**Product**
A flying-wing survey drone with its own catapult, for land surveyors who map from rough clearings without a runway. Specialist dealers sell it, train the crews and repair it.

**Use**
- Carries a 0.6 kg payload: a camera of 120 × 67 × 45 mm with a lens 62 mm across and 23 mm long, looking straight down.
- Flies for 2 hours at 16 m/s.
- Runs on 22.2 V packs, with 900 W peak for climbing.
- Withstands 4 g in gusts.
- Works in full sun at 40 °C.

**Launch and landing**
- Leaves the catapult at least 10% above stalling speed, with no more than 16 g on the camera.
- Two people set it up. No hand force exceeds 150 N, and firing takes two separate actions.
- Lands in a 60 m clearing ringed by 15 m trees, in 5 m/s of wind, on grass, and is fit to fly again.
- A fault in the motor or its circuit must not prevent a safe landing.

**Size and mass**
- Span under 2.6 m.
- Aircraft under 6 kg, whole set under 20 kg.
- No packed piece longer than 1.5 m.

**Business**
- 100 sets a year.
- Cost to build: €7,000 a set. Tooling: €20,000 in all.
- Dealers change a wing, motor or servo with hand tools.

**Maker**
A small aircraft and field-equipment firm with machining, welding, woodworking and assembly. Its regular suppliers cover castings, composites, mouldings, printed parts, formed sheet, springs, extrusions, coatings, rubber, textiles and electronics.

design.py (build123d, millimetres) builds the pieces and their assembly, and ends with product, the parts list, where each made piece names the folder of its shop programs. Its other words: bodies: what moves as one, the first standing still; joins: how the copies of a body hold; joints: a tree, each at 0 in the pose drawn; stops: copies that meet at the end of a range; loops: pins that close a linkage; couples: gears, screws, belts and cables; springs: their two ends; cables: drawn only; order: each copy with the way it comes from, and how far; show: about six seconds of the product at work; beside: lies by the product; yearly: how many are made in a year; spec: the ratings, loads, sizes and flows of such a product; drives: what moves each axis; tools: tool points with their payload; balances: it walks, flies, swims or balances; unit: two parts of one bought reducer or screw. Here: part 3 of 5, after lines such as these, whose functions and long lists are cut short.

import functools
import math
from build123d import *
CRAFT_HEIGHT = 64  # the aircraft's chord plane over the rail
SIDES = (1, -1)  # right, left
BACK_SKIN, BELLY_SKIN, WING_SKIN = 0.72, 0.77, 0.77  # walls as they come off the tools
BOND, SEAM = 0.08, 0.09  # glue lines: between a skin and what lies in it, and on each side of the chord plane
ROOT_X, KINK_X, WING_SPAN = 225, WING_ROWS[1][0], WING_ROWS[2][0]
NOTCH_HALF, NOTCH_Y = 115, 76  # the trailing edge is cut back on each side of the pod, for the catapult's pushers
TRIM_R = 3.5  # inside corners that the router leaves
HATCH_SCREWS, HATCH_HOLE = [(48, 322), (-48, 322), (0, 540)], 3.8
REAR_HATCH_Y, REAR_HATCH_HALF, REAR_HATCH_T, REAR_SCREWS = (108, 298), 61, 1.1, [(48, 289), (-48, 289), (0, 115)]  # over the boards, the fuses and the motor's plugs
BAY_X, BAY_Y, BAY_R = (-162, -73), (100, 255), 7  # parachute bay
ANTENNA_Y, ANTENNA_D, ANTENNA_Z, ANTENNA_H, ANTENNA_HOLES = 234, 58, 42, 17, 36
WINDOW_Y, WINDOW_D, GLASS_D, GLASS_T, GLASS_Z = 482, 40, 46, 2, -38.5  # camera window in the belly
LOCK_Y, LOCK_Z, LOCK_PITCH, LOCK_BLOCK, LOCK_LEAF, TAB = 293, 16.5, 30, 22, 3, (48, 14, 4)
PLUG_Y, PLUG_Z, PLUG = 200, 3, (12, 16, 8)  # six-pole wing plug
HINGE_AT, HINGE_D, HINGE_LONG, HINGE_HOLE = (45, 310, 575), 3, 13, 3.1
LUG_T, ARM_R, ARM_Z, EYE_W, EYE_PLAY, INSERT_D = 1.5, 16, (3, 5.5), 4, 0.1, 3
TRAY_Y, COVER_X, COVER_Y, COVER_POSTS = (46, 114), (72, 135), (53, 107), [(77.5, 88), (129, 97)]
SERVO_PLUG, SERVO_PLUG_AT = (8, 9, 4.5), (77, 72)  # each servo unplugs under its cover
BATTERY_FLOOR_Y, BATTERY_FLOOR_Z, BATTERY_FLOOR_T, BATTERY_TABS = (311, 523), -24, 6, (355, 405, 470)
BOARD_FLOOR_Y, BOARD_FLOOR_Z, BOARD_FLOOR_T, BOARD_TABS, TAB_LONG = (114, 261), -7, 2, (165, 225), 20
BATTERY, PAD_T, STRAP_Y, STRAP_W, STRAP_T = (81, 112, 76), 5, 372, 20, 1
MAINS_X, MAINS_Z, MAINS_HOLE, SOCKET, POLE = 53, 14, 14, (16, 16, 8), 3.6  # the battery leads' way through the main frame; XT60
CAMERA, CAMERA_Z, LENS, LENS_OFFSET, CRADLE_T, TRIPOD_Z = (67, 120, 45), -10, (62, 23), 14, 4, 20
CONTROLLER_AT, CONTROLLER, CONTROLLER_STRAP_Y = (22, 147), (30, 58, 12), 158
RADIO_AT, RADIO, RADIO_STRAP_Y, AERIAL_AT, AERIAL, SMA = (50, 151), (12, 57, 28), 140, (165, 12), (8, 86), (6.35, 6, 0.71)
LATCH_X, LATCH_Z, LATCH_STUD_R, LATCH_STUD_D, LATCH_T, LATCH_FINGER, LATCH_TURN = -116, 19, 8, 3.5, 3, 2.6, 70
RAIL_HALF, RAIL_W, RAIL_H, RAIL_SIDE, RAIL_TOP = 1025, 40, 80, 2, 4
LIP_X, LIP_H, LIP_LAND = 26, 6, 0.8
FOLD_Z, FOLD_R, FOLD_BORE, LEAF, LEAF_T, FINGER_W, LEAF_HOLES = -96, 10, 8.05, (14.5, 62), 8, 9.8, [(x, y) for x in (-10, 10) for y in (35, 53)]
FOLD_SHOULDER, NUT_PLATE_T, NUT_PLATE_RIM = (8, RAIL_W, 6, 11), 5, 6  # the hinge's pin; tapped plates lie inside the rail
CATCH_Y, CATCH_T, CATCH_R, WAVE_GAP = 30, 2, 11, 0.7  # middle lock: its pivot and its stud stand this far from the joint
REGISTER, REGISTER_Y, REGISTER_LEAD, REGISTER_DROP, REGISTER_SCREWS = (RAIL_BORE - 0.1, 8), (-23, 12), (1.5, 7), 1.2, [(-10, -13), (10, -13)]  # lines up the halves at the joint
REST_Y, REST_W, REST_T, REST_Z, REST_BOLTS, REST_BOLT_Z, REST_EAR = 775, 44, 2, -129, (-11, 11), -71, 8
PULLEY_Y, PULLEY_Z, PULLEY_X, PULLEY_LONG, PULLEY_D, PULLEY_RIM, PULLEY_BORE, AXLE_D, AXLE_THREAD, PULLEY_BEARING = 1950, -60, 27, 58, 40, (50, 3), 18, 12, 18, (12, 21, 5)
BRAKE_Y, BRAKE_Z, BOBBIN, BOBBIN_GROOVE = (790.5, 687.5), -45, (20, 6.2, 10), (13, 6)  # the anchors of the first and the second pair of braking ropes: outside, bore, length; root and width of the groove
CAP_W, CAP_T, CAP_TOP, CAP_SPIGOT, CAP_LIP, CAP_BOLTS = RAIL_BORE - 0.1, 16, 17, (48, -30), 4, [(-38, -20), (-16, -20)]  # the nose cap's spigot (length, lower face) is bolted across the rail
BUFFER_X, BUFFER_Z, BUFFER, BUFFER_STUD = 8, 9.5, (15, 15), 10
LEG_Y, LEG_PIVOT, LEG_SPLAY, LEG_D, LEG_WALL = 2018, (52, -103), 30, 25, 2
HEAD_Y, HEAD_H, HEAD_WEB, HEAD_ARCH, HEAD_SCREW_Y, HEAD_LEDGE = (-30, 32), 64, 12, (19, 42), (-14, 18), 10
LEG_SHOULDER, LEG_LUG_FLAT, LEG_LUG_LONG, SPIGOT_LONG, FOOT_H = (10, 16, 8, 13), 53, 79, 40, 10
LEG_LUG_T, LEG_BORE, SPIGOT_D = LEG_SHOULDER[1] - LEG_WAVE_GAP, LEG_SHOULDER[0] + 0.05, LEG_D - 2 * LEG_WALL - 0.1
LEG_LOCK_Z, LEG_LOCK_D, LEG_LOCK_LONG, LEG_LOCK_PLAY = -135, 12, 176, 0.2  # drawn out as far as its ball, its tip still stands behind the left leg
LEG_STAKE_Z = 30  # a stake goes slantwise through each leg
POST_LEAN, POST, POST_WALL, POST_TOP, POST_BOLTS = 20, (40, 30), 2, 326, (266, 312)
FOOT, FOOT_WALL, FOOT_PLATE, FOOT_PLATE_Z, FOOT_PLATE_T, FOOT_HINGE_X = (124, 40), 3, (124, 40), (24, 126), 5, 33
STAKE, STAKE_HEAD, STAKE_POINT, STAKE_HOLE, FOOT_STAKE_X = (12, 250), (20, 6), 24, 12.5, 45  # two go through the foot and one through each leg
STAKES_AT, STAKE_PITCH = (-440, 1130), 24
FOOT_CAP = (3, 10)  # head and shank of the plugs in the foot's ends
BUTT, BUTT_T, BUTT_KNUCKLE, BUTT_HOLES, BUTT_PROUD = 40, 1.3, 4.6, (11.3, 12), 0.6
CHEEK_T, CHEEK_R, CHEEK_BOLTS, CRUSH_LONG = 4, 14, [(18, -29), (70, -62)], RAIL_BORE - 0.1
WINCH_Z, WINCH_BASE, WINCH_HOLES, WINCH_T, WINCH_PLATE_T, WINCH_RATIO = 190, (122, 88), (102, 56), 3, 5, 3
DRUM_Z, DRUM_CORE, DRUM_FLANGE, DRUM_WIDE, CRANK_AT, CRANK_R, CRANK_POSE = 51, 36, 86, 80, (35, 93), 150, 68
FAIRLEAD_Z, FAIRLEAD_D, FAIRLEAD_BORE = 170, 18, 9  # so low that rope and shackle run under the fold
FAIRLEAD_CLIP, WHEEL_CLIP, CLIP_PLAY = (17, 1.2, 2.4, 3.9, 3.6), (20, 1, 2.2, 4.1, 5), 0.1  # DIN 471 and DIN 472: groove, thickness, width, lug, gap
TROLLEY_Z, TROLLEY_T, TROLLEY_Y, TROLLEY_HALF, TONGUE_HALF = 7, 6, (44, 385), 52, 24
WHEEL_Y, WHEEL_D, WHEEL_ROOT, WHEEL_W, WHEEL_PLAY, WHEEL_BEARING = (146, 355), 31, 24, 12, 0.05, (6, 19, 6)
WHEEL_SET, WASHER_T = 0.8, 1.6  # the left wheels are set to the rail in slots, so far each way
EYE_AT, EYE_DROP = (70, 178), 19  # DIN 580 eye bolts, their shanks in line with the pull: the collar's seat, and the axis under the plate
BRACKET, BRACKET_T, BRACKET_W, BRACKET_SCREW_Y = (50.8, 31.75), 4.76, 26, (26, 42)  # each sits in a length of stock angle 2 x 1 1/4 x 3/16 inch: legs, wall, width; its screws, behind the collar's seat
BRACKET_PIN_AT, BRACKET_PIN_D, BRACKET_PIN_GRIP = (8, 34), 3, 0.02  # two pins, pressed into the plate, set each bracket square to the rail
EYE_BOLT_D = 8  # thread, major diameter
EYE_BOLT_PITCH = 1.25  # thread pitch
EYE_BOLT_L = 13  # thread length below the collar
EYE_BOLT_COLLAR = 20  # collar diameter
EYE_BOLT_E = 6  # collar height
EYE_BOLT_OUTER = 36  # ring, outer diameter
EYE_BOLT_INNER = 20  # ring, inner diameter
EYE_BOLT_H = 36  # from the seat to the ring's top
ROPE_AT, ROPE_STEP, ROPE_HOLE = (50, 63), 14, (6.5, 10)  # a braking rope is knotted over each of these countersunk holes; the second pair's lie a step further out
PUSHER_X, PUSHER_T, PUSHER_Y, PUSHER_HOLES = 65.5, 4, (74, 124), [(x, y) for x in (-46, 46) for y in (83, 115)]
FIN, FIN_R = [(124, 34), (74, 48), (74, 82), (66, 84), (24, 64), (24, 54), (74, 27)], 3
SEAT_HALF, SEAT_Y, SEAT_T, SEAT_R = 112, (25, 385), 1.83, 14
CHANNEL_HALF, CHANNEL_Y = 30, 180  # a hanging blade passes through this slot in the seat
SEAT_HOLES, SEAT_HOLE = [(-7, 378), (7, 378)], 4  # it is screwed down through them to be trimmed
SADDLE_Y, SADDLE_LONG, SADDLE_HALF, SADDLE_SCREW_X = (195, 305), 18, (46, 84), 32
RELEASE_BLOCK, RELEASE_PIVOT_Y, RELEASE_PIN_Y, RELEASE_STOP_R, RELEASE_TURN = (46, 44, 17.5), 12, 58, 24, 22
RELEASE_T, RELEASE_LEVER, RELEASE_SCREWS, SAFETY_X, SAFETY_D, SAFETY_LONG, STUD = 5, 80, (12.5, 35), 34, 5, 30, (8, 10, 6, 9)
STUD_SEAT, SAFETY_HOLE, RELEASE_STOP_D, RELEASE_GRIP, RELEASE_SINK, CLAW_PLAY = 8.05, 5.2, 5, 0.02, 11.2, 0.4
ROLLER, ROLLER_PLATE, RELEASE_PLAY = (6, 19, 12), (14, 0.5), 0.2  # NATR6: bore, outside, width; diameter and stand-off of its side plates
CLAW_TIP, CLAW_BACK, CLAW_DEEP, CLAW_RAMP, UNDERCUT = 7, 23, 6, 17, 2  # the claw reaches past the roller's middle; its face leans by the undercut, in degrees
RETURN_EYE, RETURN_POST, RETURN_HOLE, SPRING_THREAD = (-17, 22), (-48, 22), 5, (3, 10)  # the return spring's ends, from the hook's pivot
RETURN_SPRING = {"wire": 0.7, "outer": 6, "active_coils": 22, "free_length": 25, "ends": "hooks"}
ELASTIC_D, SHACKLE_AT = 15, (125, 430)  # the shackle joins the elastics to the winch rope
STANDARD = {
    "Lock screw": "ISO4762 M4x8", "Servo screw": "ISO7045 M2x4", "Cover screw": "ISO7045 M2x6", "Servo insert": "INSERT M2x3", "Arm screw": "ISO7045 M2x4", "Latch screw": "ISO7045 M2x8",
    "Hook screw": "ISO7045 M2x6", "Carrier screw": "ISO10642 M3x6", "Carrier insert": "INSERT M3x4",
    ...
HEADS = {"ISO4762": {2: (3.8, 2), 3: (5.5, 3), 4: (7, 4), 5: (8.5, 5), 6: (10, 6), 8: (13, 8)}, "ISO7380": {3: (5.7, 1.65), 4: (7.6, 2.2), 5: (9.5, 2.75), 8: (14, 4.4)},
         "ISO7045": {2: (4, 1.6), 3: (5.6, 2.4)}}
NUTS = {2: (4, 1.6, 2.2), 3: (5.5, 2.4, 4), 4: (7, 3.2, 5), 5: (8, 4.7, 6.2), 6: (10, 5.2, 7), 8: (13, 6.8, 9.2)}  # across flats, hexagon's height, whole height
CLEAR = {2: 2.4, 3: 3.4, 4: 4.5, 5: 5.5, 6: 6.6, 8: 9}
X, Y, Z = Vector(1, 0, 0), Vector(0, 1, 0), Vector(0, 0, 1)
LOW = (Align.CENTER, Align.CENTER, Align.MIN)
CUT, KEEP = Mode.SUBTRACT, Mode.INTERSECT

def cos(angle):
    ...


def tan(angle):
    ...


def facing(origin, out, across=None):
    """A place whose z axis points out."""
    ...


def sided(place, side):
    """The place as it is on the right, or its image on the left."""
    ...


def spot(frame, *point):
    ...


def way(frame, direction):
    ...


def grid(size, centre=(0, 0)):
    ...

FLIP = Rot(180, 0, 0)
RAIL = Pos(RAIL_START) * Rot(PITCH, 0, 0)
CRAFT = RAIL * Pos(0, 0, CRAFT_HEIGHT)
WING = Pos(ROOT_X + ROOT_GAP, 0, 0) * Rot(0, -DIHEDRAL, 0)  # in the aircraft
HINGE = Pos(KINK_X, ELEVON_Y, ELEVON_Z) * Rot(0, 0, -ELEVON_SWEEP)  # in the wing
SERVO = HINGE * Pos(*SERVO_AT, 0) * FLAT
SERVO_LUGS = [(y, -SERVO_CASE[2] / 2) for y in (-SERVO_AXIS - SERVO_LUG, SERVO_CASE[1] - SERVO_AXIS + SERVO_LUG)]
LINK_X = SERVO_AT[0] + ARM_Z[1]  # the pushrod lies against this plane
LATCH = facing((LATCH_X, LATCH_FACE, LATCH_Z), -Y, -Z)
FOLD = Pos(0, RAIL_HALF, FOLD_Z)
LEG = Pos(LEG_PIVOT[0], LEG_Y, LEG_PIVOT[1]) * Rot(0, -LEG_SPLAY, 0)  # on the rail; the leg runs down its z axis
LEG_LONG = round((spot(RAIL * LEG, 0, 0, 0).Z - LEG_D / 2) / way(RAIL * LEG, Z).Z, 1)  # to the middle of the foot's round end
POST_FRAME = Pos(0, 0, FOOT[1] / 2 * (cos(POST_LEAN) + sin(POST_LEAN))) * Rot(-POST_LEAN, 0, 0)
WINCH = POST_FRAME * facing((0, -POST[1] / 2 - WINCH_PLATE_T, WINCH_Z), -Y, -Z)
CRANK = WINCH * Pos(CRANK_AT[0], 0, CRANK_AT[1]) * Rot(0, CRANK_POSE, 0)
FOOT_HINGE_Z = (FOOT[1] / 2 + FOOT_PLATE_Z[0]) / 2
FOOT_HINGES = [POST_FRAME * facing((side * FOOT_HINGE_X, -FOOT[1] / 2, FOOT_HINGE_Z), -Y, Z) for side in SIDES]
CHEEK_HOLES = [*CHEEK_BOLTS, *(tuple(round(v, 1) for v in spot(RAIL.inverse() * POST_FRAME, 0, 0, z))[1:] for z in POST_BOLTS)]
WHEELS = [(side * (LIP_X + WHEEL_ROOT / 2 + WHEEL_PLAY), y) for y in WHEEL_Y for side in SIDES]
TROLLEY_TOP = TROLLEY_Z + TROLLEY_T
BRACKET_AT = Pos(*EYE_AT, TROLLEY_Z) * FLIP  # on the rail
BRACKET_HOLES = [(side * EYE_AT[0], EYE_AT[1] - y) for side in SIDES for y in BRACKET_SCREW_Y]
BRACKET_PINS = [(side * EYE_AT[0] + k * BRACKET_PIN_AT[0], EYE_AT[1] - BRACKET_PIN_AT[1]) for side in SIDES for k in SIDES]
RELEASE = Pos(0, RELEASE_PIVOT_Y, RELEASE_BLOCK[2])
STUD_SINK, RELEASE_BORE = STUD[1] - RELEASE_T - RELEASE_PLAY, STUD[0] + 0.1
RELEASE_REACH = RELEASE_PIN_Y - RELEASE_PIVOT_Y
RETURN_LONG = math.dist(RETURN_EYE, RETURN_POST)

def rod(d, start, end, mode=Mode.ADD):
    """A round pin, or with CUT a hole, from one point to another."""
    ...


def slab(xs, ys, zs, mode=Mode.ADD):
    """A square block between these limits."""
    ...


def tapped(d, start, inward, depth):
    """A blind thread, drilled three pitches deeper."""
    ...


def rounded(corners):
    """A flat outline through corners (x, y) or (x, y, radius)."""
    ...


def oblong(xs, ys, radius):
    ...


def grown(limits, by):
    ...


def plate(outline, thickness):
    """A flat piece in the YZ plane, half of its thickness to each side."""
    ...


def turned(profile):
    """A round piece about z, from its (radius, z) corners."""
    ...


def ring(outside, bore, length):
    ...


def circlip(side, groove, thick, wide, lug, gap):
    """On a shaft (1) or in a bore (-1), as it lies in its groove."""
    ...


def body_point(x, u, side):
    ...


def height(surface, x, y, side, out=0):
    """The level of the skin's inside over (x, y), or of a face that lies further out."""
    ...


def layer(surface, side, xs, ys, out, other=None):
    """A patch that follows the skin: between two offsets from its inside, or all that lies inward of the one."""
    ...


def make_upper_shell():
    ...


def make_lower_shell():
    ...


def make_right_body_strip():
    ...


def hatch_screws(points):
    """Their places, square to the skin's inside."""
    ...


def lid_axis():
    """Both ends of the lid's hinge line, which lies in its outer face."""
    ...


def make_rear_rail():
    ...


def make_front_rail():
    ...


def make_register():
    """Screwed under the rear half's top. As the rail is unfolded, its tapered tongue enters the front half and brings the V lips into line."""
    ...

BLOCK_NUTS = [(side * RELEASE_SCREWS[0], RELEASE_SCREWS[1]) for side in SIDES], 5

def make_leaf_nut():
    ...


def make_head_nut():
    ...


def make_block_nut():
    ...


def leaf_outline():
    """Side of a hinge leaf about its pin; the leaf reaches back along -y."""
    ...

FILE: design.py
def leaf_gaps():
    """The gaps that take the other leaf's fingers, run out past the knuckle."""
    pitch, play = RAIL_W / 4, (RAIL_W / 4 - FINGER_W) / 2
    return [oblong(xs, (-LEAF[0], FOLD_R + 12), 4.2) for xs in ((-pitch - play, play), (pitch - play, 2 * pitch + 5))]


def make_hinge_leaf():
    with BuildPart() as leaf:
        add(plate(leaf_outline(), RAIL_W))
        for gap in leaf_gaps():
            extrude(gap, 30, both=True, mode=CUT)
        with Locations(*[(x, -y, 0) for x, y in LEAF_HOLES]):
            Hole(CLEAR[5] / 2)
    return leaf.part


def make_middle_lock():
    """A flat hook about its pivot. Its claw lies along +y and opens toward -x, on an arc about the pivot, so that a pull doesn't open it."""
    r, reach = CATCH_R, 2 * CATCH_Y
    with BuildPart() as lock:
        with BuildSketch():
            add(rounded([(-r, -r, r - 1), (r, -r, r - 1), (r, reach + r, r - 1), (-7, reach + r, 3), (-7, reach - r + 2, 20), (-r, r, 10)]))
            SlotArc(Edge.make_circle(reach, start_angle=90.35, end_angle=120), 5 + 2 * CLAW_PLAY, mode=CUT)
            Circle(2.6, mode=CUT)
        extrude(amount=CATCH_T)
    return lock.part


def make_rail_rest():
    """The winch rope runs through it, and the folded front half lies on it."""
    half, top = RAIL_W / 2, REST_BOLT_Z + REST_EAR
    with BuildPart() as rest:
        with BuildSketch(Plane.XZ):
            add(rounded([(-half - REST_T, top), (-half - REST_T, REST_Z, 2 * REST_T), (half + REST_T, REST_Z, 2 * REST_T), (half + REST_T, top), (half, top), (half, REST_Z + REST_T, REST_T), (-half, REST_Z + REST_T, REST_T), (-half, top)]))
        extrude(amount=REST_W / 2, both=True)
        fillet(rest.edges().filter_by(Axis.X).group_by(Axis.Z)[-1], 4)
        for y in REST_BOLTS:
            rod(CLEAR[5], (-RAIL_W, y, REST_BOLT_Z), (RAIL_W, y, REST_BOLT_Z), CUT)
    return rest.part


def make_bobbin():
    """A braking rope's eye swivels in its groove."""
    (outside, bore, long), (root, wide) = BOBBIN, BOBBIN_GROOVE
    half = [(bore / 2, 0), (outside / 2, 0), (outside / 2, (long - wide) / 2), (root / 2, (long - wide) / 2)]
    return turned([*half, *((r, long - z) for r, z in half[::-1])])


# ---- Pulleys
AXLE_LONG = 2 * (PULLEY_X + PULLEY_LONG) - 0.6  # the screws draw the bearings and spacers up against the rail


def make_pulley_axle():
    with BuildPart() as axle:
        Cylinder(AXLE_D / 2 - 0.005, AXLE_LONG, align=LOW)
        chamfer(axle.edges().filter_by(GeomType.CIRCLE), 0.5)
        tapped(8, (0, 0, 0), Z, AXLE_THREAD)
        tapped(8, (0, 0, AXLE_LONG), -Z, AXLE_THREAD)
    return axle.part


PULLEY_SEAT, PULLEY_FLANK = PULLEY_BEARING[1] - 0.08, PULLEY_RIM[1] + (PULLEY_RIM[0] - PULLEY_D) / 2  # the pulley is shut in between its two bearings


def make_pulley():
    (rim, thick), wide, seat = PULLEY_RIM, PULLEY_BEARING[2], PULLEY_SEAT / 2
    half = [(PULLEY_BORE / 2, wide), (seat, wide), (seat, 0.5), (seat + 0.5, 0), (rim / 2, 0), (rim / 2, thick), (PULLEY_D / 2, PULLEY_FLANK)]
    return turned([*half, *((r, PULLEY_LONG - z) for r, z in half[::-1])])


def make_short_spacer():
    return ring(AXLE_D + 3, AXLE_D + 0.2, PULLEY_X - RAIL_W / 2)


def make_long_spacer():
    return ring(AXLE_D + 3, AXLE_D + 0.2, PULLEY_LONG - 2 * PULLEY_BEARING[2])


def bearing_ring(size, outer):
    bore, outside, wide = size
    middle = bore + 0.32 * (outside - bore)
    return ring(outside, middle + 0.1, wide) if outer else ring(middle, bore, wide)


# ---- Front legs
def head_face(out=0, z=0):
    """The x of the head's sloping face, or of a plane further out, at a level below the rail."""
    pivot = (LEG_PIVOT[0], LEG_PIVOT[1] + RAIL_H)
    return pivot[0] + (out - LEG_LUG_T / 2) / cos(LEG_SPLAY) + (pivot[1] - z) * tan(LEG_SPLAY)


def head_outline(out):
    right = [(head_face(out), 0, 2), (head_face(out, -HEAD_H), -HEAD_H, 2), (HEAD_ARCH[1], -HEAD_H, 2), (HEAD_ARCH[0], -HEAD_WEB, 9)]
    return rounded([*right, *((-x, z, r) for x, z, r in right[::-1])])


HEAD = Pos(0, LEG_Y, -RAIL_H)
LEG_LOCK_Y = -LEG_D / 2 - LEG_LOCK_D / 2 - LEG_LOCK_PLAY / 2


LEDGE_Y = LEG_D / 2 + 0.05


def head_threads():
    """(mouth, way in, diameter, length) of the legs' pivots."""
    legs = [(sided(HEAD.inverse() * LEG, side), side) for side in SIDES]
    return [(spot(leg, -side * LEG_LUG_T / 2, 0, 0), way(leg, X * -side), LEG_SHOULDER[2], LEG_SHOULDER[3] + 2) for leg, side in legs]


def make_leg_head():
    """Each leg turns on a sloping face; spread, it bears on the ledge in front of that face, and the lock pin stands behind it."""
    with BuildPart() as head:
        for out, rear in ((0, HEAD_Y[0]), (HEAD_LEDGE, LEDGE_Y)):
            with BuildSketch(Plane.XZ.offset(-rear)):
                add(head_outline(out))
            extrude(amount=rear - HEAD_Y[1])
        with Locations(*[(0, y, 0) for y in HEAD_SCREW_Y]):
            Hole(CLEAR[6] / 2)
        for mouth, inward, d, long in head_threads():
            tapped(d, mouth, inward, long)
        rod(LEG_LOCK_D + LEG_LOCK_PLAY, *((side * LEG_LOCK_LONG / 2, LEG_LOCK_Y, LEG_LOCK_Z + RAIL_H) for side in SIDES), CUT)
    return head.part


def make_leg_lug():
    spigot, end = SPIGOT_D / 2, -LEG_LUG_LONG - SPIGOT_LONG
    with BuildPart() as lug:
        with BuildSketch(Plane.XZ):
            with BuildLine():
                CenterArc((0, 0), LEG_D / 2, 0, 90)
                Polyline((0, LEG_D / 2), (0, end), (spigot - 1, end), (spigot, end + 1), (spigot, -LEG_LUG_LONG), (LEG_D / 2, -LEG_LUG_LONG), (LEG_D / 2, 0))
            make_face()
        revolve(axis=Axis.Z)
        for side in SIDES:
            slab((side * LEG_LUG_T / 2, side * LEG_D), (-LEG_D, LEG_D), (-LEG_LUG_FLAT, LEG_D), CUT)
        rod(LEG_BORE, (-LEG_D, 0, 0), (LEG_D, 0, 0), CUT)
    return lug.part


LEG_TUBE = round(LEG_LONG - LEG_LUG_LONG - FOOT_H)


def make_leg():
    with BuildPart() as leg:
        add(ring(LEG_D, LEG_D - 2 * LEG_WALL, LEG_TUBE))
        rod(STAKE_HOLE, (-LEG_D, 0, LEG_STAKE_Z), (LEG_D, 0, LEG_STAKE_Z), CUT)
    return leg.part


def make_leg_foot():
    """A round-ended plug with three ribs; its shoulder lies at z = 0."""
    r, drop = LEG_D / 2, LEG_LONG - LEG_LUG_LONG - LEG_TUBE
    with BuildPart() as foot:
        with Locations((0, 0, -drop)):
            Sphere(r, arc_size2=0, align=(Align.CENTER, Align.CENTER, Align.MAX))
            Cylinder(r, drop, align=LOW)
        Cylinder(r - LEG_WALL - 0.6, 20, align=LOW)
        with Locations(*[(0, 0, z) for z in (5, 11, 17)]):
            Cylinder(r - LEG_WALL + 0.3, 2)
    return foot.part


def cap_outline():
    """Seen from the side, about the top of the rail's end."""
    (long, low), top = CAP_SPIGOT, -RAIL_TOP - 0.1
    return rounded([(-long, top, 2), (0, top), (0, CAP_TOP, 1), (CAP_T, CAP_TOP, 6), (CAP_T, low, 10), (CAP_LIP, low - 14, 10), (CAP_LIP, -RAIL_H, 1), (0, -RAIL_H), (0, low), (-long, low, 2)])


def make_nose_cap():
    """The trolley's last stop: two bolts through its spigot lead the blow into the rail's walls."""
    with BuildPart() as cap:
        add(plate(cap_outline(), CAP_W))
        for y, z in CAP_BOLTS:
            rod(CLEAR[6], (-CAP_W, y, z), (CAP_W, y, z), CUT)
        for side in SIDES:
            rod(4, (side * BUFFER_X, 0, BUFFER_Z), (side * BUFFER_X, CAP_T, BUFFER_Z), CUT)
    return cap.part


def make_buffer():
    return turned([(0, -BUFFER_STUD), (2, -BUFFER_STUD), (2, 0), (BUFFER[0] / 2, 0), (BUFFER[0] / 2, BUFFER[1], 1.5), (0, BUFFER[1])])


def shoulder_screw(d, long, thread, reach):
    """Its origin lies where the shoulder seats."""
    with BuildPart() as screw:
        add(turned([(0, -reach), (thread / 2, -reach), (thread / 2, 0), (d / 2 - 0.01, 0), (d / 2 - 0.01, long), (0.8 * d, long), (0.8 * d, long + 0.7 * d, 0.6), (0, long + 0.7 * d)]))
        with BuildSketch(Plane.XY.offset(long + 0.7 * d)):
            RegularPolygon(d / 4, 6, major_radius=False)
        extrude(amount=-0.4 * d, mode=CUT)
    return screw.part


def detent_pin(d, long):
    """A pin with a sprung ball at its tip and a pull ring; its head bears at z = 0."""
    with BuildPart() as pin:
        add(turned([(0, -long), (d / 2 - 1, -long), (d / 2, 1 - long), (d / 2, 0), (0.75 * d, 0), (0.75 * d, 2.5), (d / 2, 2.5), (d / 2, 8), (0, 8)]))
        with Locations(facing((0, 0, 17), X)):
            Torus(11.5, 1)
    return pin.part


# ---- Rear leg, foot and winch
def make_post():
    with BuildPart() as post:
        with BuildSketch(Plane.XY.offset(FOOT[1] / 2)):
            Rectangle(*POST)
            Rectangle(POST[0] - 2 * POST_WALL, POST[1] - 2 * POST_WALL, mode=CUT)
        extrude(amount=POST_TOP - FOOT[1] / 2)
        for z in POST_BOLTS:
            rod(CLEAR[6], (-POST[0], 0, z), (POST[0], 0, z), CUT)
        rod(FAIRLEAD_D, (0, -POST[1], FAIRLEAD_Z), (0, POST[1], FAIRLEAD_Z), CUT)
    return post.part


def foot_hinge_holes(leaf):
    """(x, z) of the screws in the fixed (-1) or the moving (1) leaves."""
    return [(side * FOOT_HINGE_X + end * BUTT_HOLES[1], FOOT_HINGE_Z + leaf * BUTT_HOLES[0]) for side in SIDES for end in SIDES]


def make_foot():
    with BuildPart() as foot:
        with BuildSketch(Plane.YZ):
            Rectangle(FOOT[1], FOOT[1])
            Rectangle(FOOT[1] - 2 * FOOT_WALL, FOOT[1] - 2 * FOOT_WALL, mode=CUT)
        extrude(amount=FOOT[0] / 2, both=True)
        for x, z in foot_hinge_holes(-1):
            rod(3, (x, -FOOT[1], z), (x, 0, z), CUT)
        with Locations(*[(side * FOOT_STAKE_X, 0, 0) for side in SIDES]):
            Hole(STAKE_HOLE / 2)
    return foot.part


def make_foot_cap():
    """A hollow plug with two ribs; its head bears at z = 0."""
    (head, shank), bore = FOOT_CAP, FOOT[1] - 2 * FOOT_WALL
    with BuildPart() as cap:
        with BuildSketch():
            RectangleRounded(FOOT[1], FOOT[1], 2)
        extrude(amount=head)
        chamfer(cap.edges().group_by(Axis.Z)[-1], 1)
        for wide, zs, mode in ((bore - 1, (-shank, 0), Mode.ADD), (bore + 0.4, (-4, -2.5), Mode.ADD), (bore + 0.4, (-8, -6.5), Mode.ADD), (bore - 5, (-shank, 0), CUT)):
            slab(*[grown((0, 0), wide / 2)] * 2, zs, mode)
    return cap.part


def make_stake():
    """Its head bears at z = 0. Guided by both walls of the foot, it holds about 1000 N sideways in firm turf."""
    (d, long), (head, high) = STAKE, STAKE_HEAD
    return turned([(0, -long), (0.5, -long), (d / 2, STAKE_POINT - long), (d / 2, 0), (head / 2, 0), (head / 2, high, 2), (0, high)])


def make_foot_plate():
    """Folded up against the leg; let down, it is stood on."""
    (wide, narrow), (low, high) = FOOT_PLATE, FOOT_PLATE_Z
    with BuildPart() as tread:
        with BuildSketch(Plane.XZ):
            add(rounded([(-wide / 2, low, 3), (wide / 2, low, 3), (narrow / 2, high, 8), (-narrow / 2, high, 8)]))
            with Locations(*foot_hinge_holes(1)):
                Circle(1.5, mode=CUT)
        extrude(amount=FOOT_PLATE_T)
    return tread.part


def butt_leaf(side, knuckles):
    """One leaf of a butt hinge that lies open flat, its pin along y."""
    pitch, r = BUTT / 3, BUTT_KNUCKLE / 2
    with BuildPart() as leaf:
        slab((side * (r + 0.2), side * BUTT / 2), grown((0, 0), BUTT / 2), (0, BUTT_T))
        for k in knuckles:
            ys = grown((k * pitch - BUTT / 2, (k + 1) * pitch - BUTT / 2), -0.075 * (k == 1))
            slab((0, side * (r + 0.2)), ys, (0, BUTT_T))
            rod(BUTT_KNUCKLE, (0, ys[0], r), (0, ys[1], r))
        rod(2 + 0.06 * (side > 0), (0, -BUTT / 2, r), (0, BUTT / 2, r), CUT if side > 0 else Mode.ADD)
        with Locations(*[(side * BUTT_HOLES[0], end * BUTT_HOLES[1], BUTT_T) for end in SIDES]):
            CounterSinkHole(1.65, 3.36 - BUTT_PROUD, counter_sink_angle=90)
    return leaf.part


def make_fixed_leaf():
    return butt_leaf(-1, (0, 2))


def make_moving_leaf():
    return butt_leaf(1, (1,))


def make_cheek():
    a, b, c, d = CHEEK_HOLES
    r = CHEEK_R
    with BuildSketch() as outline:
        add(rounded([(a[0] + r, a[1] + r, r), (b[0] + r, b[1] + 6, r), (b[0] + r, b[1] - r, 10), (c[0] - 25, c[1] - r + 2, 10), (d[0] - 8, a[1] + r, 12)]))
        with Locations(*CHEEK_HOLES):
            Circle(CLEAR[6] / 2, mode=CUT)
    return plate(outline.sketch, CHEEK_T)


def make_crush_tube():
    return ring(12, 7, CRUSH_LONG)

def make_winch_plate():
    """Its own x runs down the leg."""
    with BuildPart() as base:
        with BuildSketch():
            RectangleRounded(*WINCH_BASE, 8)
            with GridLocations(*WINCH_HOLES, 2, 2):
                Circle(CLEAR[8] / 2, mode=CUT)
            with Locations((WINCH_Z - FAIRLEAD_Z, 0)):
                Circle(FAIRLEAD_D / 2 + 6, mode=CUT)
        extrude(amount=-WINCH_PLATE_T)
    return base.part


FAIRLEAD_FIT, FAIRLEAD_LONG, FAIRLEAD_FLANGE, FAIRLEAD_MOUTHS = FAIRLEAD_D + 0.08, POST[1] + 4.5, (26, 5), (6, 2)


def make_fairlead():
    """The rope turns up toward the pulleys in the wide mouth, and draws the flange against the post."""
    r, bore, long, (flange, thick), (front, rear) = FAIRLEAD_FIT / 2, FAIRLEAD_BORE / 2, FAIRLEAD_LONG, FAIRLEAD_FLANGE, FAIRLEAD_MOUTHS
    root, near, far = FAIRLEAD_CLIP[0] / 2, POST[1], POST[1] + FAIRLEAD_CLIP[1] + CLIP_PLAY
    return turned([(bore, -thick, front), (flange / 2, -thick), (flange / 2, 0), (r, 0), (r, near), (root, near), (root, far), (r, far), (r, long - 1), (r - 1, long), (bore, long, rear)])


def make_winch_frame():
    inner = DRUM_WIDE / 2 + 1
    with BuildPart() as frame:
        with BuildSketch():
            Rectangle(*WINCH_BASE)
            with GridLocations(*WINCH_HOLES, 2, 2):
                Circle(CLEAR[8] / 2, mode=CUT)
            with Locations((WINCH_Z - FAIRLEAD_Z, 0)):
                RectangleRounded(26, 60, 8, mode=CUT)
        extrude(amount=WINCH_T)
        for y in (inner, -inner - WINCH_T):
            with BuildSketch(Plane.XZ.offset(-y)):
                add(rounded([(-WINCH_BASE[0] / 2, 0), (WINCH_BASE[0] / 2, 0), (CRANK_AT[0] + 17, CRANK_AT[1] + 26, 18), (-24, DRUM_Z + 20, 30), (-WINCH_BASE[0] / 2, 14)]))
                with Locations((0, DRUM_Z), CRANK_AT):
                    Circle(8.05, mode=CUT)
            extrude(amount=-WINCH_T)
    return frame.part


GEAR_Y = (-DRUM_WIDE / 2 - 14.2, -DRUM_WIDE / 2 - 4.2)
GEAR_GAP = math.hypot(CRANK_AT[0], CRANK_AT[1] - DRUM_Z)


def make_winch_drum():
    half = DRUM_WIDE / 2
    with BuildPart() as drum:
        rod(16, (0, GEAR_Y[0], 0), (0, half + 7, 0))
        rod(DRUM_CORE, (0, -half - 0.8, 0), (0, half + 0.8, 0))
        for side in SIDES:
            rod(DRUM_FLANGE, (0, side * (half - 3), 0), (0, side * half, 0))
        rod(2 * GEAR_GAP * WINCH_RATIO / (WINCH_RATIO + 1) - 0.2, (0, GEAR_Y[0], 0), (0, GEAR_Y[1], 0))  # gear wheel
    return drum.part


def make_winch_crank():
    face = DRUM_WIDE / 2 + 4.2
    with BuildPart() as crank:
        rod(28, (CRANK_R, face + 34, 0), (CRANK_R, face + 134, 0))
        fillet(crank.edges().group_by(Axis.Y)[-1], 5)
        rod(16, (0, GEAR_Y[0], 0), (0, face + 26, 0))
        rod(2 * GEAR_GAP / (WINCH_RATIO + 1) - 0.2, (0, GEAR_Y[0], 0), (0, GEAR_Y[1], 0))  # pinion
        rod(34, (0, face, 0), (0, face + 26, 0))  # load brake
        rod(46, (0, face + 4, 0), (0, face + 10, 0))
        with BuildSketch(Plane.XZ.offset(-face - 34)):
            with Locations((CRANK_R / 2, 0)):
                SlotCenterToCenter(CRANK_R, 24)
        extrude(amount=8)
    return crank.part


def make_winch_cover():
    face = -DRUM_WIDE / 2 - 4
    with BuildPart() as cover:
        for more, deep, mode in ((5, 14, Mode.ADD), (3, 12, CUT)):
            with BuildSketch(Plane.XZ.offset(-face)):
                with Locations((0, DRUM_Z)):
                    Circle(41 + more)
                with Locations(CRANK_AT):
                    Circle(14 + more)
            extrude(amount=deep, mode=mode)
    return cover.part


def make_shackle():
    """Lies flat; the elastics pass through its bow and the rope is spliced to its pin."""
    with BuildPart() as shackle:
        with BuildLine():
            bow = FilletPolyline((-22, -45), (-22, 30), (22, 30), (22, -45), radius=20)
        with BuildSketch(Plane((-22, -45, 0), z_dir=Y)):
            Circle(4)
        sweep(path=bow)
        rod(9, (-32, -45, 0), (32, -45, 0))
        for side in SIDES:
            rod(16, (side * 17, -45, 0), (side * 27, -45, 0))
    return shackle.part


# ---- Trolley and release
def trolley_threads():
    """(x, y, diameter) of the plate's tapped holes."""
    return [(0, RELEASE_PIN_Y, ROLLER[0]), *((x, y, 5) for x, y in PUSHER_HOLES)]


SADDLE_SCREWS = [(side * SADDLE_SCREW_X, y) for y in SADDLE_Y for side in SIDES]
ROPE_HOLES = [(side * (ROPE_AT[0] + step), ROPE_AT[1]) for side in SIDES for step in (0, ROPE_STEP)]


def make_trolley_plate():
    (rear, front), half, (ex, ey), wide = TROLLEY_Y, TROLLEY_HALF, EYE_AT, ROPE_AT[0] + ROPE_STEP + 11
    ear, heel = ex + BRACKET_W / 2, ey - BRACKET[0]
    right = [(TONGUE_HALF, rear, 6), (wide, rear + 8, 8), (wide, heel - 21, 10), (ear, heel, 10), (ear, ey, 10), (half, ey + 29, 20), (half, front - 14, 12), (14, front, 10)]
    with BuildPart() as deck:
        with BuildSketch():
            add(rounded([*right, *((-x, y, r) for x, y, r in right[::-1])]))
            for ys, x in (((78, 180), 26), ((212, 290), 36), ((322, 366), 24)):
                add(oblong((-x, x), ys, 10), mode=CUT)
            for x, y, d in [*trolley_threads(), *((x, y, CLEAR[4]) for x, y in SADDLE_SCREWS), *((x, y, CLEAR[5]) for x, y in BRACKET_HOLES), *((x, y, CLEAR[6]) for x, y in WHEELS[::2])]:
                with Locations((x, y)):
                    Circle(d / 2, mode=CUT)
            with Locations(*BRACKET_PINS):
                Circle((BRACKET_PIN_D - BRACKET_PIN_GRIP) / 2, mode=CUT)
            with Locations(*WHEELS[1::2]):
                SlotCenterToCenter(2 * WHEEL_SET, CLEAR[6], mode=CUT)
        extrude(amount=TROLLEY_T)
        with Locations(*[Pos(at) * FLIP for at in ROPE_HOLES]):
            CounterSinkHole(ROPE_HOLE[0] / 2, ROPE_HOLE[1] / 2, counter_sink_angle=90)
    return deck.part


WHEEL_SEAT, WHEEL_BORE, WHEEL_ROOT_R = WHEEL_BEARING[1] - 0.01, 16, 0.5


def make_wheel():
    """A V wheel; z = 0 is the middle of its groove, and its bearing is held between a shoulder and a circlip."""
    r, root, half, seat, shoulder = WHEEL_D / 2, WHEEL_ROOT / 2, WHEEL_W / 2, WHEEL_SEAT / 2, WHEEL_BEARING[2] / 2
    groove, land = WHEEL_CLIP[0] / 2, -shoulder - WHEEL_CLIP[1] - CLIP_PLAY
    return turned([(r - 0.5, -half), (r, 0.5 - half), (r, root - r), (root, 0, WHEEL_ROOT_R), (r, r - root), (r, half - 0.5), (r - 0.5, half),
                   (WHEEL_BORE / 2, half), (WHEEL_BORE / 2, shoulder), (seat, shoulder), (seat, -shoulder), (groove, -shoulder), (groove, land), (seat, land), (seat, 0.5 - half), (seat + 0.5, -half)])


def make_wheel_spacer():
    return ring(10, 6.2, TROLLEY_Z)


def make_eye_bracket():
    """Its long leg is bolted under the trolley plate; the short one hangs square to the rail, so that the elastics pull the eye bolt along its shank."""
    (long, short), t = BRACKET, BRACKET_T
    with BuildPart() as bracket:
        with BuildSketch(Plane.YZ):
            Polygon((0, 0), (long, 0), (long, t), (t, t), (t, short), (0, short), align=None)
        extrude(amount=BRACKET_W / 2, both=True)
        with Locations(*[(0, y, t) for y in BRACKET_SCREW_Y]):
            Hole(CLEAR[5] / 2, t)
        with Locations(*[(side * BRACKET_PIN_AT[0], BRACKET_PIN_AT[1], t) for side in SIDES]):
            Hole(CLEAR[BRACKET_PIN_D] / 2, t)
        with Locations(facing((0, 0, EYE_DROP), -Y)):
            Hole(CLEAR[EYE_BOLT_D] / 2, t)
    return bracket.part


def make_eye_bolt_bolt():
    wire = (EYE_BOLT_OUTER - EYE_BOLT_INNER) / 2
    middle = EYE_BOLT_H - EYE_BOLT_OUTER / 2
    with BuildPart() as bolt:
        Cylinder(EYE_BOLT_D / 2, EYE_BOLT_L, align=(Align.CENTER, Align.CENTER, Align.MAX))
        chamfer(bolt.faces().sort_by(Axis.Z)[0].edges(), EYE_BOLT_PITCH * 0.6)
        # the collar rises as a cone into the ring
        Cylinder(EYE_BOLT_COLLAR / 2, 0.45 * EYE_BOLT_E, align=(Align.CENTER, Align.CENTER, Align.MIN))
        with Locations((0, 0, 0.45 * EYE_BOLT_E)):
            Cone(0.49 * EYE_BOLT_COLLAR, 0.28 * wire, 0.55 * EYE_BOLT_E, align=(Align.CENTER, Align.CENTER, Align.MIN))
        with Locations(Location((0, 0, middle), (90, 0, 0))):
            Torus(EYE_BOLT_OUTER / 2 - wire / 2, wire / 2)
    return bolt.part


def make_pusher():
    """Its two fins stand behind the aircraft's launch pads."""
    t, base = PUSHER_T, TROLLEY_TOP
    with BuildPart() as pusher:
        with BuildSketch(Plane.XZ):
            x = PUSHER_X
            add(rounded([(-x, 100), (-x, base, 2 * t), (x, base, 2 * t), (x, 100), (x - t, 100), (x - t, base + t, t), (t - x, base + t, t), (t - x, 100)]))
        extrude(amount=-150)
        with BuildSketch(Plane.YZ):
            add(rounded([(PUSHER_Y[0], 0), (PUSHER_Y[1], 0), *((y, z, FIN_R) for y, z in FIN)]))
        extrude(amount=PUSHER_X + 1, both=True, mode=KEEP)
        with Locations(*[(x, y, base + t) for x, y in PUSHER_HOLES]):
            Hole(CLEAR[5] / 2, t)
    return pusher.part


SEAT_OUT = BELLY_SKIN + 0.03  # the seat's face, from the belly's inside


def seat_outline():
    (rear, front), half, gap = SEAT_Y, SEAT_HALF, PUSHER_X + 2
    right = [(half, front, 2 * SEAT_R), (half, rear, 5), (gap, rear, 5), (gap, NOTCH_Y + 2, TRIM_R), (CHANNEL_HALF, NOTCH_Y + 2, 5), (CHANNEL_HALF, CHANNEL_Y, 8)]
    return rounded([*right, *((-x, y, r) for x, y, r in right[::-1])])


def make_seat():
    with BuildPart() as seat:
        extrude(seat_outline(), 60, both=True)
        add(layer(body_point, -1, grown((0, 0), SEAT_HALF + 10), grown(SEAT_Y, 6), SEAT_OUT, SEAT_OUT + SEAT_T), mode=KEEP)
        with Locations(*SEAT_HOLES):
            Hole(SEAT_HOLE / 2)
    return seat.part


def saddle(y):
    """Stands on the trolley plate and is bonded under the seat; built in the aircraft's frame."""
    base, (foot, top), ys = TROLLEY_TOP - CRAFT_HEIGHT, SADDLE_HALF, grown((y, y), SADDLE_LONG / 2)
    level = height(body_point, top, y, -1) - 7
    with BuildPart() as block:
        with BuildSketch(Plane.XZ.offset(-y)):
            add(rounded([(-foot, base), (foot, base), (top, level), (top, 0), (-top, 0), (-top, level)]))
            add(oblong((-22, 22), (base - 10, height(body_point, 0, y, -1) - 9), 5), mode=CUT)
        extrude(amount=SADDLE_LONG / 2, both=True)
        add(layer(body_point, -1, grown((0, 0), top + 6), grown(ys, 4), SEAT_OUT + SEAT_T + 2 * BOND), mode=CUT)
        for side in SIDES:
            rod(5, (side * SADDLE_SCREW_X, y, base), (side * SADDLE_SCREW_X, y, base + 8), CUT)
    return block.part


def make_rear_saddle():
    return saddle(SADDLE_Y[0])


def make_front_saddle():
    return saddle(SADDLE_Y[1])


SPRING_POST = (RETURN_POST[0], RELEASE_PIVOT_Y + RETURN_POST[1])


def block_outline():
    (wide, long, _), ear, (x, y) = RELEASE_BLOCK, (SAFETY_X + 8, 2 * RELEASE_PIVOT_Y), SPRING_POST
    return rounded([(-wide / 2, 0, 4), (ear[0], 0, 6), (*ear, 8), (wide / 2, long, 4), (x - 6, long, 5), (x - 6, y - 4, 5)])


def make_release_block():
    """Carries the hook and its spring, and is the trolley's rear stop."""
    high = RELEASE_BLOCK[2]
    with BuildPart() as block:
        extrude(block_outline(), high, dir=Z)
        with Locations((0, RELEASE_PIVOT_Y, high)):
            CounterBoreHole(STUD[2] / 2, STUD_SEAT / 2, STUD_SINK)
        with Locations((SAFETY_X, RELEASE_PIVOT_Y, high)):
            Hole(SAFETY_HOLE / 2)
        with Locations((0, RELEASE_PIVOT_Y + RELEASE_STOP_R, high)):
            Hole((RELEASE_STOP_D - RELEASE_GRIP) / 2)
        with Locations(*[(side * RELEASE_SCREWS[0], RELEASE_SCREWS[1], high) for side in SIDES]):
            CounterSinkHole(CLEAR[5] / 2, RELEASE_SINK / 2, counter_sink_angle=90)
        tapped(SPRING_THREAD[0], (*SPRING_POST, high), -Z, SPRING_THREAD[1])
    return block.part


def make_release_hook():
    """A pull on the lanyard swings its claw off the trolley's roller; pushed home, the roller runs up the ramp and the spring shuts the claw.
    The claw's face is undercut, so that the load draws it shut. Open, the lever covers the safety pin's hole."""
    reach, r, hub, bar = RELEASE_REACH, ROLLER[1] / 2 + CLAW_PLAY, 12, 7.5
    tip, lean = reach + r + CLAW_DEEP, reach * tan(UNDERCUT)
    with BuildPart() as hook:
        with BuildSketch():
            lever = [(hub, -hub, 20), (SAFETY_X, -bar, 20), (RELEASE_LEVER + bar, -bar, bar - 0.5), (RELEASE_LEVER + bar, bar, bar - 0.5), (SAFETY_X + 12, bar, 6), (SAFETY_X + 3, 21, 7), (CLAW_BACK, 24, 5)]
            claw = [(CLAW_BACK, tip, 10), (CLAW_RAMP - CLAW_TIP + 2, tip + CLAW_RAMP, 3), (-CLAW_TIP, tip - 2, 2), (-CLAW_TIP, reach - r, 20)]
            add(rounded([(-hub, -hub, hub - 1), *lever, *claw, (-hub, hub, 10)]))
            with Locations((-6, RELEASE_STOP_R)):
                Circle(10)
            with Locations(RETURN_EYE):
                Circle(RETURN_HOLE)
                Circle(RETURN_HOLE / 2, mode=CUT)
            with Locations((SAFETY_X, 0), (RELEASE_LEVER, 0)):
                Circle(SAFETY_HOLE / 2, mode=CUT)
            Circle(RELEASE_BORE / 2, mode=CUT)
            SlotArc(Pos(lean, 0) * Edge.make_circle(reach, start_angle=90, end_angle=120), 2 * r, mode=CUT)
            SlotArc(Edge.make_circle(RELEASE_STOP_R, start_angle=90, end_angle=90 + RELEASE_TURN), RELEASE_STOP_D + 0.2, mode=CUT)
        extrude(amount=RELEASE_T)
    return hook.part


def make_spring_post():
    """Seats on its collar; the spring's hook lies in its groove."""
    r, long = SPRING_THREAD[0] / 2, SPRING_THREAD[1] - 2
    return turned([(0, -long), (r, -long), (r, 0), (2 * r, 0), (2 * r, 2), (r, 2), (r, 4.2), (2, 4.2), (2, 6, 0.4), (0, 6)])


def make_return_spring():
    return ring(RETURN_SPRING["outer"], RETURN_SPRING["outer"] - 2 * RETURN_SPRING["wire"], RETURN_LONG)


def make_roller_inner_ring():
    (bore, _, wide), (side, proud) = ROLLER, ROLLER_PLATE
    half = [(bore / 2, 0), (side / 2, 0), (side / 2, 4 * proud), (bore - 1, 4 * proud)]
    return turned([*half, *((r, wide - z) for r, z in half[::-1])])


def make_roller_outer_ring():
    (bore, outside, wide), (side, proud) = ROLLER, ROLLER_PLATE
    half = [(bore - 0.95, 4.5 * proud), (side / 2 + 0.2, 4.5 * proud), (side / 2 + 0.2, proud), (outside / 2, proud, 0.3)]
    return turned([*half, *((r, wide - z, *more) for r, z, *more in half[::-1])])


# ---- Standard parts
@functools.cache
def standard(name):
    """The screw, nut, washer or pin that STANDARD lists under this name."""
    kind, size = STANDARD[name].split()
    d, long = [*map(float, size.lstrip("M").split("x")), 0][:2]
    r = d / 2
    if kind in ("ISO2338", "MAGNET"):
        return turned([(0, 0), (r - 0.2, 0), (r, 0.2), (r, long - 0.2), (r - 0.2, long), (0, long)])
    if kind == "DIN137":
        return ring(2 * d, 1.05 * d, 0.5)
    if kind == "ISO7089":
        return ring(2 * d, d + 0.4, WASHER_T)
    if kind == "INSERT":
        return turned([(r, 0), (r + 0.5, 0), (r + 0.5, -long), (r, -long)])
    with BuildPart() as part:
        if kind in ("ISO10511", "ISO4032", "ISO4035"):
            flats, hexagon, whole = NUTS[d]
            with BuildSketch():
                RegularPolygon(flats / 2, 6, major_radius=False)
            extrude(amount=r if kind == "ISO4035" else hexagon)
            if kind == "ISO10511":
                Cylinder(0.45 * flats, whole, align=LOW)
            Hole(r)
            return part.part
        if kind == "ISO10642":
            head, top = [(r, -0.62 * d), (1.12 * d, 0)], 0
        elif kind == "ISO4026":
            head, top = [(r, 0)], 0
        else:
            across, top = HEADS[kind][d]
            head = [(r, 0), (across / 2, 0), *([(across / 2, 0.9 * top), (0.45 * across, top)] if kind == "ISO4762" else [(across / 2, 0.2 * top), (0.42 * across, 0.6 * top), (0.25 * across, top)])]
        add(turned([(0, -long), (0.76 * r, -long), (r, 0.12 * d - long), *head, (0, top)]))
        with BuildSketch(Plane.XY.offset(top)):
            RegularPolygon(0.3 * d if kind != "ISO4026" else 0.25 * d, 6, major_radius=False)
        extrude(amount=-0.35 * d, mode=CUT)
    return part.part


# ---- Where the copies stand
def both(frame, *places):
    return [frame * sided(place, side) for side in SIDES for place in places]


def wings(*places):
    return both(CRAFT, *(WING * place for place in places))


def across(frame, x, holes):
    """Places on a side face at x, looking away from the middle."""
    return [frame * facing((x, y, z), X if x > 0 else -X) for y, z in holes]


RIGHT, LEFT = wings(Pos())
LEAF_AT = [(x, RAIL_HALF + side * y) for side in (-1, 1) for x, y in LEAF_HOLES]
HEAD_AT = [(0, LEG_Y + y) for y in HEAD_SCREW_Y]
CATCH_AT = [(0, RAIL_HALF + side * CATCH_Y) for side in (-1, 1)]
BLOCK_AT = BLOCK_NUTS[0]
CRUSH_AT = [*CHEEK_HOLES, *((y, BRAKE_Z) for y in BRAKE_Y)]
FAIRLEAD = POST_FRAME * facing((0, POST[1] / 2, FAIRLEAD_Z), -Y)
REST_AT = [(REST_Y + y, REST_BOLT_Z) for y in REST_BOLTS]
CATCH = RAIL * Pos(*CATCH_AT[1], 0) * Rot(0, 0, 180)
NOSE = RAIL * Pos(0, 2 * RAIL_HALF, 0)
LEGS = both(RAIL, LEG)
LEG_END = LEG * Pos(0, 0, -LEG_LUG_LONG - LEG_TUBE)
LEG_LOCK = RAIL * facing((LEG_LOCK_LONG / 2, LEG_Y + LEG_LOCK_Y, LEG_LOCK_Z), X)
SAFETY = RAIL * RELEASE * Pos(SAFETY_X, 0, RELEASE_T)
STAKE_LEAN = math.degrees(math.atan2((STAKE_HEAD[0] - STAKE[0]) / 2, STAKE[1] - STAKE_POINT))
STAKES = [Pos(STAKES_AT[0] + STAKE_PITCH * k, STAKES_AT[1], STAKE_HEAD[0] / 2 * cos(STAKE_LEAN)) * Rot(90 - STAKE_LEAN, 0, 0) for k in range(4)]
ROLLER_AT = RAIL * Pos(0, RELEASE_PIN_Y, TROLLEY_TOP)
RETURN_ENDS = [spot(RAIL * RELEASE, *end, RELEASE_T / 2 + 0.6) for end in (RETURN_POST, RETURN_EYE)]
REGISTER_AT = RAIL * Pos(0, RAIL_HALF, -RAIL_TOP)
SHACKLE = Pos(*SHACKLE_AT, 8)
WHEEL_PLACES = [RAIL * Pos(x, y, -LIP_H / 2) for x, y in WHEELS]
WHEEL_SEATS = [place * Pos(0, 0, -WHEEL_BEARING[2] / 2) for place in WHEEL_PLACES]
PULLEY_SEATS = both(RAIL, *(facing((x, PULLEY_Y, PULLEY_Z), X) for x in (PULLEY_X, PULLEY_X + PULLEY_LONG - PULLEY_BEARING[2])))
CAMERA_AT = CRAFT * Pos(0, WINDOW_Y, CAMERA_Z)
CONTROLLER_PLACE = CRAFT * Pos(*CONTROLLER_AT, BOARD_FLOOR_Z)
RADIO_PLACE = CRAFT * Pos(*RADIO_AT, BOARD_FLOOR_Z)
HATCH_SEATS = [CRAFT * place for place in hatch_screws([*HATCH_SCREWS, *REAR_SCREWS])]
ANTENNA = CRAFT * Pos(0, ANTENNA_Y, ANTENNA_Z)
BATTERY_PLUG = Pos(0, STRAP_Y, BATTERY_FLOOR_Z + BATTERY[2] + PAD_T + SOCKET[2] / 2)  # mated in the hands, then tucked under the strap
SERVO_PLUGS = wings(HINGE * Pos(*SERVO_PLUG_AT, (LUG_T - SERVO_PLUG[2]) / 2) * Rot(0, 0, 180))
WING_PLUGS = both(CRAFT, Pos(ROOT_X, PLUG_Y, PLUG_Z) * Rot(0, 0, -90))
LOCKS = both(CRAFT, *(Pos(ROOT_X + end * LOCK_PITCH / 2, LOCK_Y, LOCK_Z) for end in (-1, 1)))
SERVOS = [*wings(SERVO), CRAFT * LATCH]
LUG_SEATS = [*wings(*(SERVO * facing((-LUG_T / 2, y, z), X) for y, z in SERVO_LUGS)), *(SERVOS[2] * facing((LUG_T / 2, y, z), -X) for y, z in SERVO_LUGS)]
COVER_SEATS = wings(*(HINGE * Pos(*at, LUG_T / 2) * FLIP for at in COVER_POSTS))
HINGE_POINTS = wings(*(HINGE * Pos(at, 0, 0) for at in HINGE_AT))
PUSHROD = HINGE * Pos(LINK_X + EYE_PLAY + EYE_W / 2, 0, -ARM_R)
LID_A, LID_B = lid_axis()
LID_FRONT = spot(CRAFT, LATCH_X, BAY_Y[1], height(body_point, LATCH_X, BAY_Y[1], 1))

if __name__ == "__main__":
    assembly = Compound(children=[
        RAIL * make_rear_rail(),  # Rear rail-1
        RAIL * Pos(0, RAIL_HALF, 0) * make_front_rail(),  # Front rail-1
        *[RAIL * FOLD * Rot(0, 0, turn) * make_hinge_leaf() for turn in (0, 180)],  # Hinge leaf
        *[RAIL * Pos(*at, -RAIL_H - LEAF_T) * FLIP * standard("Leaf screw") for at in LEAF_AT],  # Leaf screw
        *[RAIL * Pos(0, RAIL_HALF, RAIL_TOP - RAIL_H) * Rot(0, 0, turn) * make_leaf_nut() for turn in (0, 180)],  # Leaf nut
        RAIL * FOLD * facing((-RAIL_W / 2, 0, 0), X) * shoulder_screw(*FOLD_SHOULDER),  # Fold bolt-1
        RAIL * FOLD * facing((-RAIL_W / 2, 0, 0), -X) * standard("Fold nut"),  # Fold nut-1
        REGISTER_AT * make_register(),  # Register-1
        *[REGISTER_AT * Pos(*at, RAIL_TOP) * standard("Register screw") for at in REGISTER_SCREWS],  # Register screw
        CATCH * make_middle_lock(),  # Middle lock-1
        CATCH * Pos(0, 0, CATCH_T + 0.1) * standard("Catch washer"),  # Catch washer-1
        *[RAIL * Pos(*at, CATCH_T + WAVE_GAP) * standard("Catch screw") for at in CATCH_AT],  # Catch screw
        *[RAIL * Pos(*at, -RAIL_TOP) * FLIP * standard("Catch nut") for at in CATCH_AT],  # Catch nut
        RAIL * Pos(0, REST_Y, 0) * make_rail_rest(),  # Rail rest-1
        *[place * standard("Rest bolt") for place in across(RAIL, RAIL_W / 2 + REST_T, REST_AT)],  # Rest bolt
        *[place * standard("Rest nut") for place in across(RAIL, -RAIL_W / 2 - REST_T, REST_AT)],  # Rest nut
        *[place * make_bobbin() for y in BRAKE_Y for place in both(RAIL, facing((RAIL_W / 2, y, BRAKE_Z), X))],  # Bobbin
        *[RAIL * facing((RAIL_W / 2 + BOBBIN[2], y, BRAKE_Z), X) * standard("Brake bolt") for y in BRAKE_Y],  # Brake bolt
        *[RAIL * facing((-RAIL_W / 2 - BOBBIN[2], y, BRAKE_Z), -X) * standard("Brake nut") for y in BRAKE_Y],  # Brake nut
        RAIL * facing((-AXLE_LONG / 2, PULLEY_Y, PULLEY_Z), X) * make_pulley_axle(),  # Pulley axle-1
        *[place * make_short_spacer() for place in both(RAIL, facing((RAIL_W / 2, PULLEY_Y, PULLEY_Z), X))],  # Short spacer
        *[place * make_pulley() for place in PULLEY_SEATS[::2]],  # Pulley
        *[place * Pos(0, 0, PULLEY_BEARING[2]) * make_long_spacer() for place in PULLEY_SEATS[::2]],  # Long spacer
        *[place * bearing_ring(PULLEY_BEARING, False) for place in PULLEY_SEATS],  # Pulley inner ring
        *[place * bearing_ring(PULLEY_BEARING, True) for place in PULLEY_SEATS],  # Pulley outer ring
        *[place * Pos(0, 0, PULLEY_LONG) * standard("Pulley screw") for place in PULLEY_SEATS[::2]],  # Pulley screw
        RAIL * HEAD * make_leg_head(),  # Leg head-1
        *[RAIL * Pos(*at, -RAIL_H - HEAD_WEB) * FLIP * standard("Head screw") for at in HEAD_AT],  # Head screw
        RAIL * HEAD * Pos(0, 0, RAIL_TOP) * make_head_nut(),  # Head nut-1
        *[place * make_leg_lug() for place in LEGS],  # Leg lug
        *[place * make_leg() for place in both(RAIL, LEG_END)],  # Leg
        *[place * make_leg_foot() for place in both(RAIL, LEG_END)],  # Leg foot
        *[place * shoulder_screw(*LEG_SHOULDER) for place in both(RAIL, LEG * facing((-LEG_LUG_T / 2, 0, 0), X))],  # Leg pivot
        *[place * standard("Leg washer") for place in both(RAIL, LEG * facing((LEG_LUG_T / 2 + 0.1, 0, 0), X))],  # Leg washer
        LEG_LOCK * detent_pin(LEG_LOCK_D, LEG_LOCK_LONG),  # Leg lock pin-1
        NOSE * make_nose_cap(),  # Nose cap-1
        *[place * standard("Cap screw") for place in across(NOSE, RAIL_W / 2, CAP_BOLTS)],  # Cap screw
        *[place * standard("Cap nut") for place in across(NOSE, -RAIL_W / 2, CAP_BOLTS)],  # Cap nut
        *[place * make_buffer() for place in both(NOSE, facing((BUFFER_X, 0, BUFFER_Z), -Y))],  # Buffer
        *[place * make_cheek() for place in both(RAIL, Pos((RAIL_W + CHEEK_T) / 2, 0, 0))],  # Cheek
        *[RAIL * facing((-CRUSH_LONG / 2, y, z), X) * make_crush_tube() for y, z in CRUSH_AT],  # Crush tube
        *[place * standard("Cheek bolt") for place in across(RAIL, RAIL_W / 2 + CHEEK_T, CHEEK_HOLES)],  # Cheek bolt
        *[place * standard("Cheek nut") for place in across(RAIL, -RAIL_W / 2 - CHEEK_T, CHEEK_HOLES)],  # Cheek nut
        POST_FRAME * make_post(),  # Post-1
        POST_FRAME * make_foot(),  # Foot-1
        *[place * make_foot_cap() for place in both(POST_FRAME, facing((FOOT[0] / 2, 0, 0), X, Y))],  # Foot cap
        POST_FRAME * Pos(0, -POST[1] / 2, 0) * make_foot_plate(),  # Foot plate-1
        *[place * make_fixed_leaf() for place in FOOT_HINGES],  # Fixed leaf
        *[place * make_moving_leaf() for place in FOOT_HINGES],  # Moving leaf
        *[POST_FRAME * facing((x, -FOOT[1] / 2 - BUTT_T - BUTT_PROUD, z), -Y) * standard("Foot hinge screw") for leaf in (-1, 1) for x, z in foot_hinge_holes(leaf)],  # Foot hinge screw
        FAIRLEAD * make_fairlead(),  # Fairlead-1
        FAIRLEAD * Pos(0, 0, POST[1]) * circlip(1, *FAIRLEAD_CLIP),  # Fairlead circlip-1
        WINCH * make_winch_plate(),  # Winch plate-1
        WINCH * make_winch_frame(),  # Winch frame-1
        WINCH * Pos(0, 0, DRUM_Z) * make_winch_drum(),  # Winch drum-1

        CRANK * make_winch_crank(),  # Winch crank-1
        WINCH * make_winch_cover(),  # Winch cover-1
        *[WINCH * Pos(*at, WINCH_T) * standard("Winch bolt") for at in grid(WINCH_HOLES)],  # Winch bolt
        *[WINCH * Pos(*at, -WINCH_PLATE_T) * FLIP * standard("Winch nut") for at in grid(WINCH_HOLES)],  # Winch nut
        SHACKLE * make_shackle(),  # Shackle-1
        *[place * make_stake() for place in STAKES],  # Stake
        RAIL * make_release_block(),  # Release block-1
        *[RAIL * Pos(*at, RELEASE_BLOCK[2]) * standard("Block screw") for at in BLOCK_AT],  # Block screw
        RAIL * Pos(0, 0, -RAIL_TOP - NUT_PLATE_T) * make_block_nut(),  # Block nut-1
        RAIL * RELEASE * make_release_hook(),  # Release hook-1
        RAIL * Pos(*SPRING_POST, RELEASE_BLOCK[2]) * make_spring_post(),  # Spring post-1
        facing(RETURN_ENDS[0], RETURN_ENDS[1] - RETURN_ENDS[0]) * make_return_spring(),  # Return spring-1
        RAIL * RELEASE * Pos(0, RELEASE_STOP_R, RELEASE_T) * FLIP * standard("Release stop"),  # Release stop-1
        RAIL * RELEASE * Pos(0, 0, -STUD_SINK) * shoulder_screw(*STUD),  # Release stud-1
        ROLLER_AT * make_roller_inner_ring(),  # Roller inner ring-1
        ROLLER_AT * make_roller_outer_ring(),  # Roller outer ring-1
        ROLLER_AT * Pos(0, 0, ROLLER[2]) * standard("Roller screw"),  # Roller screw-1
        SAFETY * detent_pin(SAFETY_D, SAFETY_LONG),  # Safety pin-1
        RAIL * Pos(0, 0, TROLLEY_Z) * make_trolley_plate(),  # Trolley plate-1
        *[place * make_wheel() for place in WHEEL_PLACES],  # Wheel
        *[place * bearing_ring(WHEEL_BEARING, False) for place in WHEEL_SEATS],  # Wheel inner ring
        *[place * bearing_ring(WHEEL_BEARING, True) for place in WHEEL_SEATS],  # Wheel outer ring
        *[RAIL * Pos(*at, 0) * make_wheel_spacer() for at in WHEELS],  # Wheel spacer
        *[place * FLIP * standard("Wheel screw") for place in WHEEL_SEATS],  # Wheel screw
        *[place * FLIP * circlip(-1, *WHEEL_CLIP) for place in WHEEL_SEATS],  # Wheel circlip
        *[RAIL * Pos(*at, TROLLEY_TOP) * standard("Wheel washer") for at in WHEELS],  # Wheel washer
        *[RAIL * Pos(*at, TROLLEY_TOP + WASHER_T) * standard("Wheel nut") for at in WHEELS],  # Wheel nut
        *[place * make_eye_bracket() for place in both(RAIL, BRACKET_AT)],  # Eye bracket
        *[RAIL * Pos(*at, TROLLEY_TOP) * FLIP * standard("Bracket pin") for at in BRACKET_PINS],  # Bracket pin
        *[RAIL * Pos(*at, TROLLEY_TOP) * standard("Bracket screw") for at in BRACKET_HOLES],  # Bracket screw
        *[RAIL * Pos(*at, TROLLEY_Z - BRACKET_T) * FLIP * standard("Bracket nut") for at in BRACKET_HOLES],  # Bracket nut
        *[place * make_eye_bolt_bolt() for place in both(RAIL, BRACKET_AT * facing((0, 0, EYE_DROP), -Y, X))],  # Eye bolt
        *[place * standard("Eye nut") for place in both(RAIL, BRACKET_AT * facing((0, BRACKET_T, EYE_DROP), Y, X))],  # Eye nut
        RAIL * make_pusher(),  # Pusher-1
        *[RAIL * Pos(*at, TROLLEY_TOP + PUSHER_T) * standard("Pusher screw") for at in PUSHER_HOLES],  # Pusher screw
        CRAFT * make_rear_saddle(),  # Rear saddle-1
        CRAFT * make_front_saddle(),  # Front saddle-1
        *[RAIL * Pos(*at, TROLLEY_TOP) * FLIP * standard("Saddle insert") for at in SADDLE_SCREWS],  # Saddle insert
        *[RAIL * Pos(*at, TROLLEY_Z) * FLIP * standard("Saddle screw") for at in SADDLE_SCREWS],  # Saddle screw
        CRAFT * make_seat(),  # Seat-1
        CRAFT * make_lower_shell(),  # Lower shell-1
        CRAFT * make_upper_shell(),  # Upper shell-1
        CRAFT * make_right_body_strip(),  # Right body strip-1
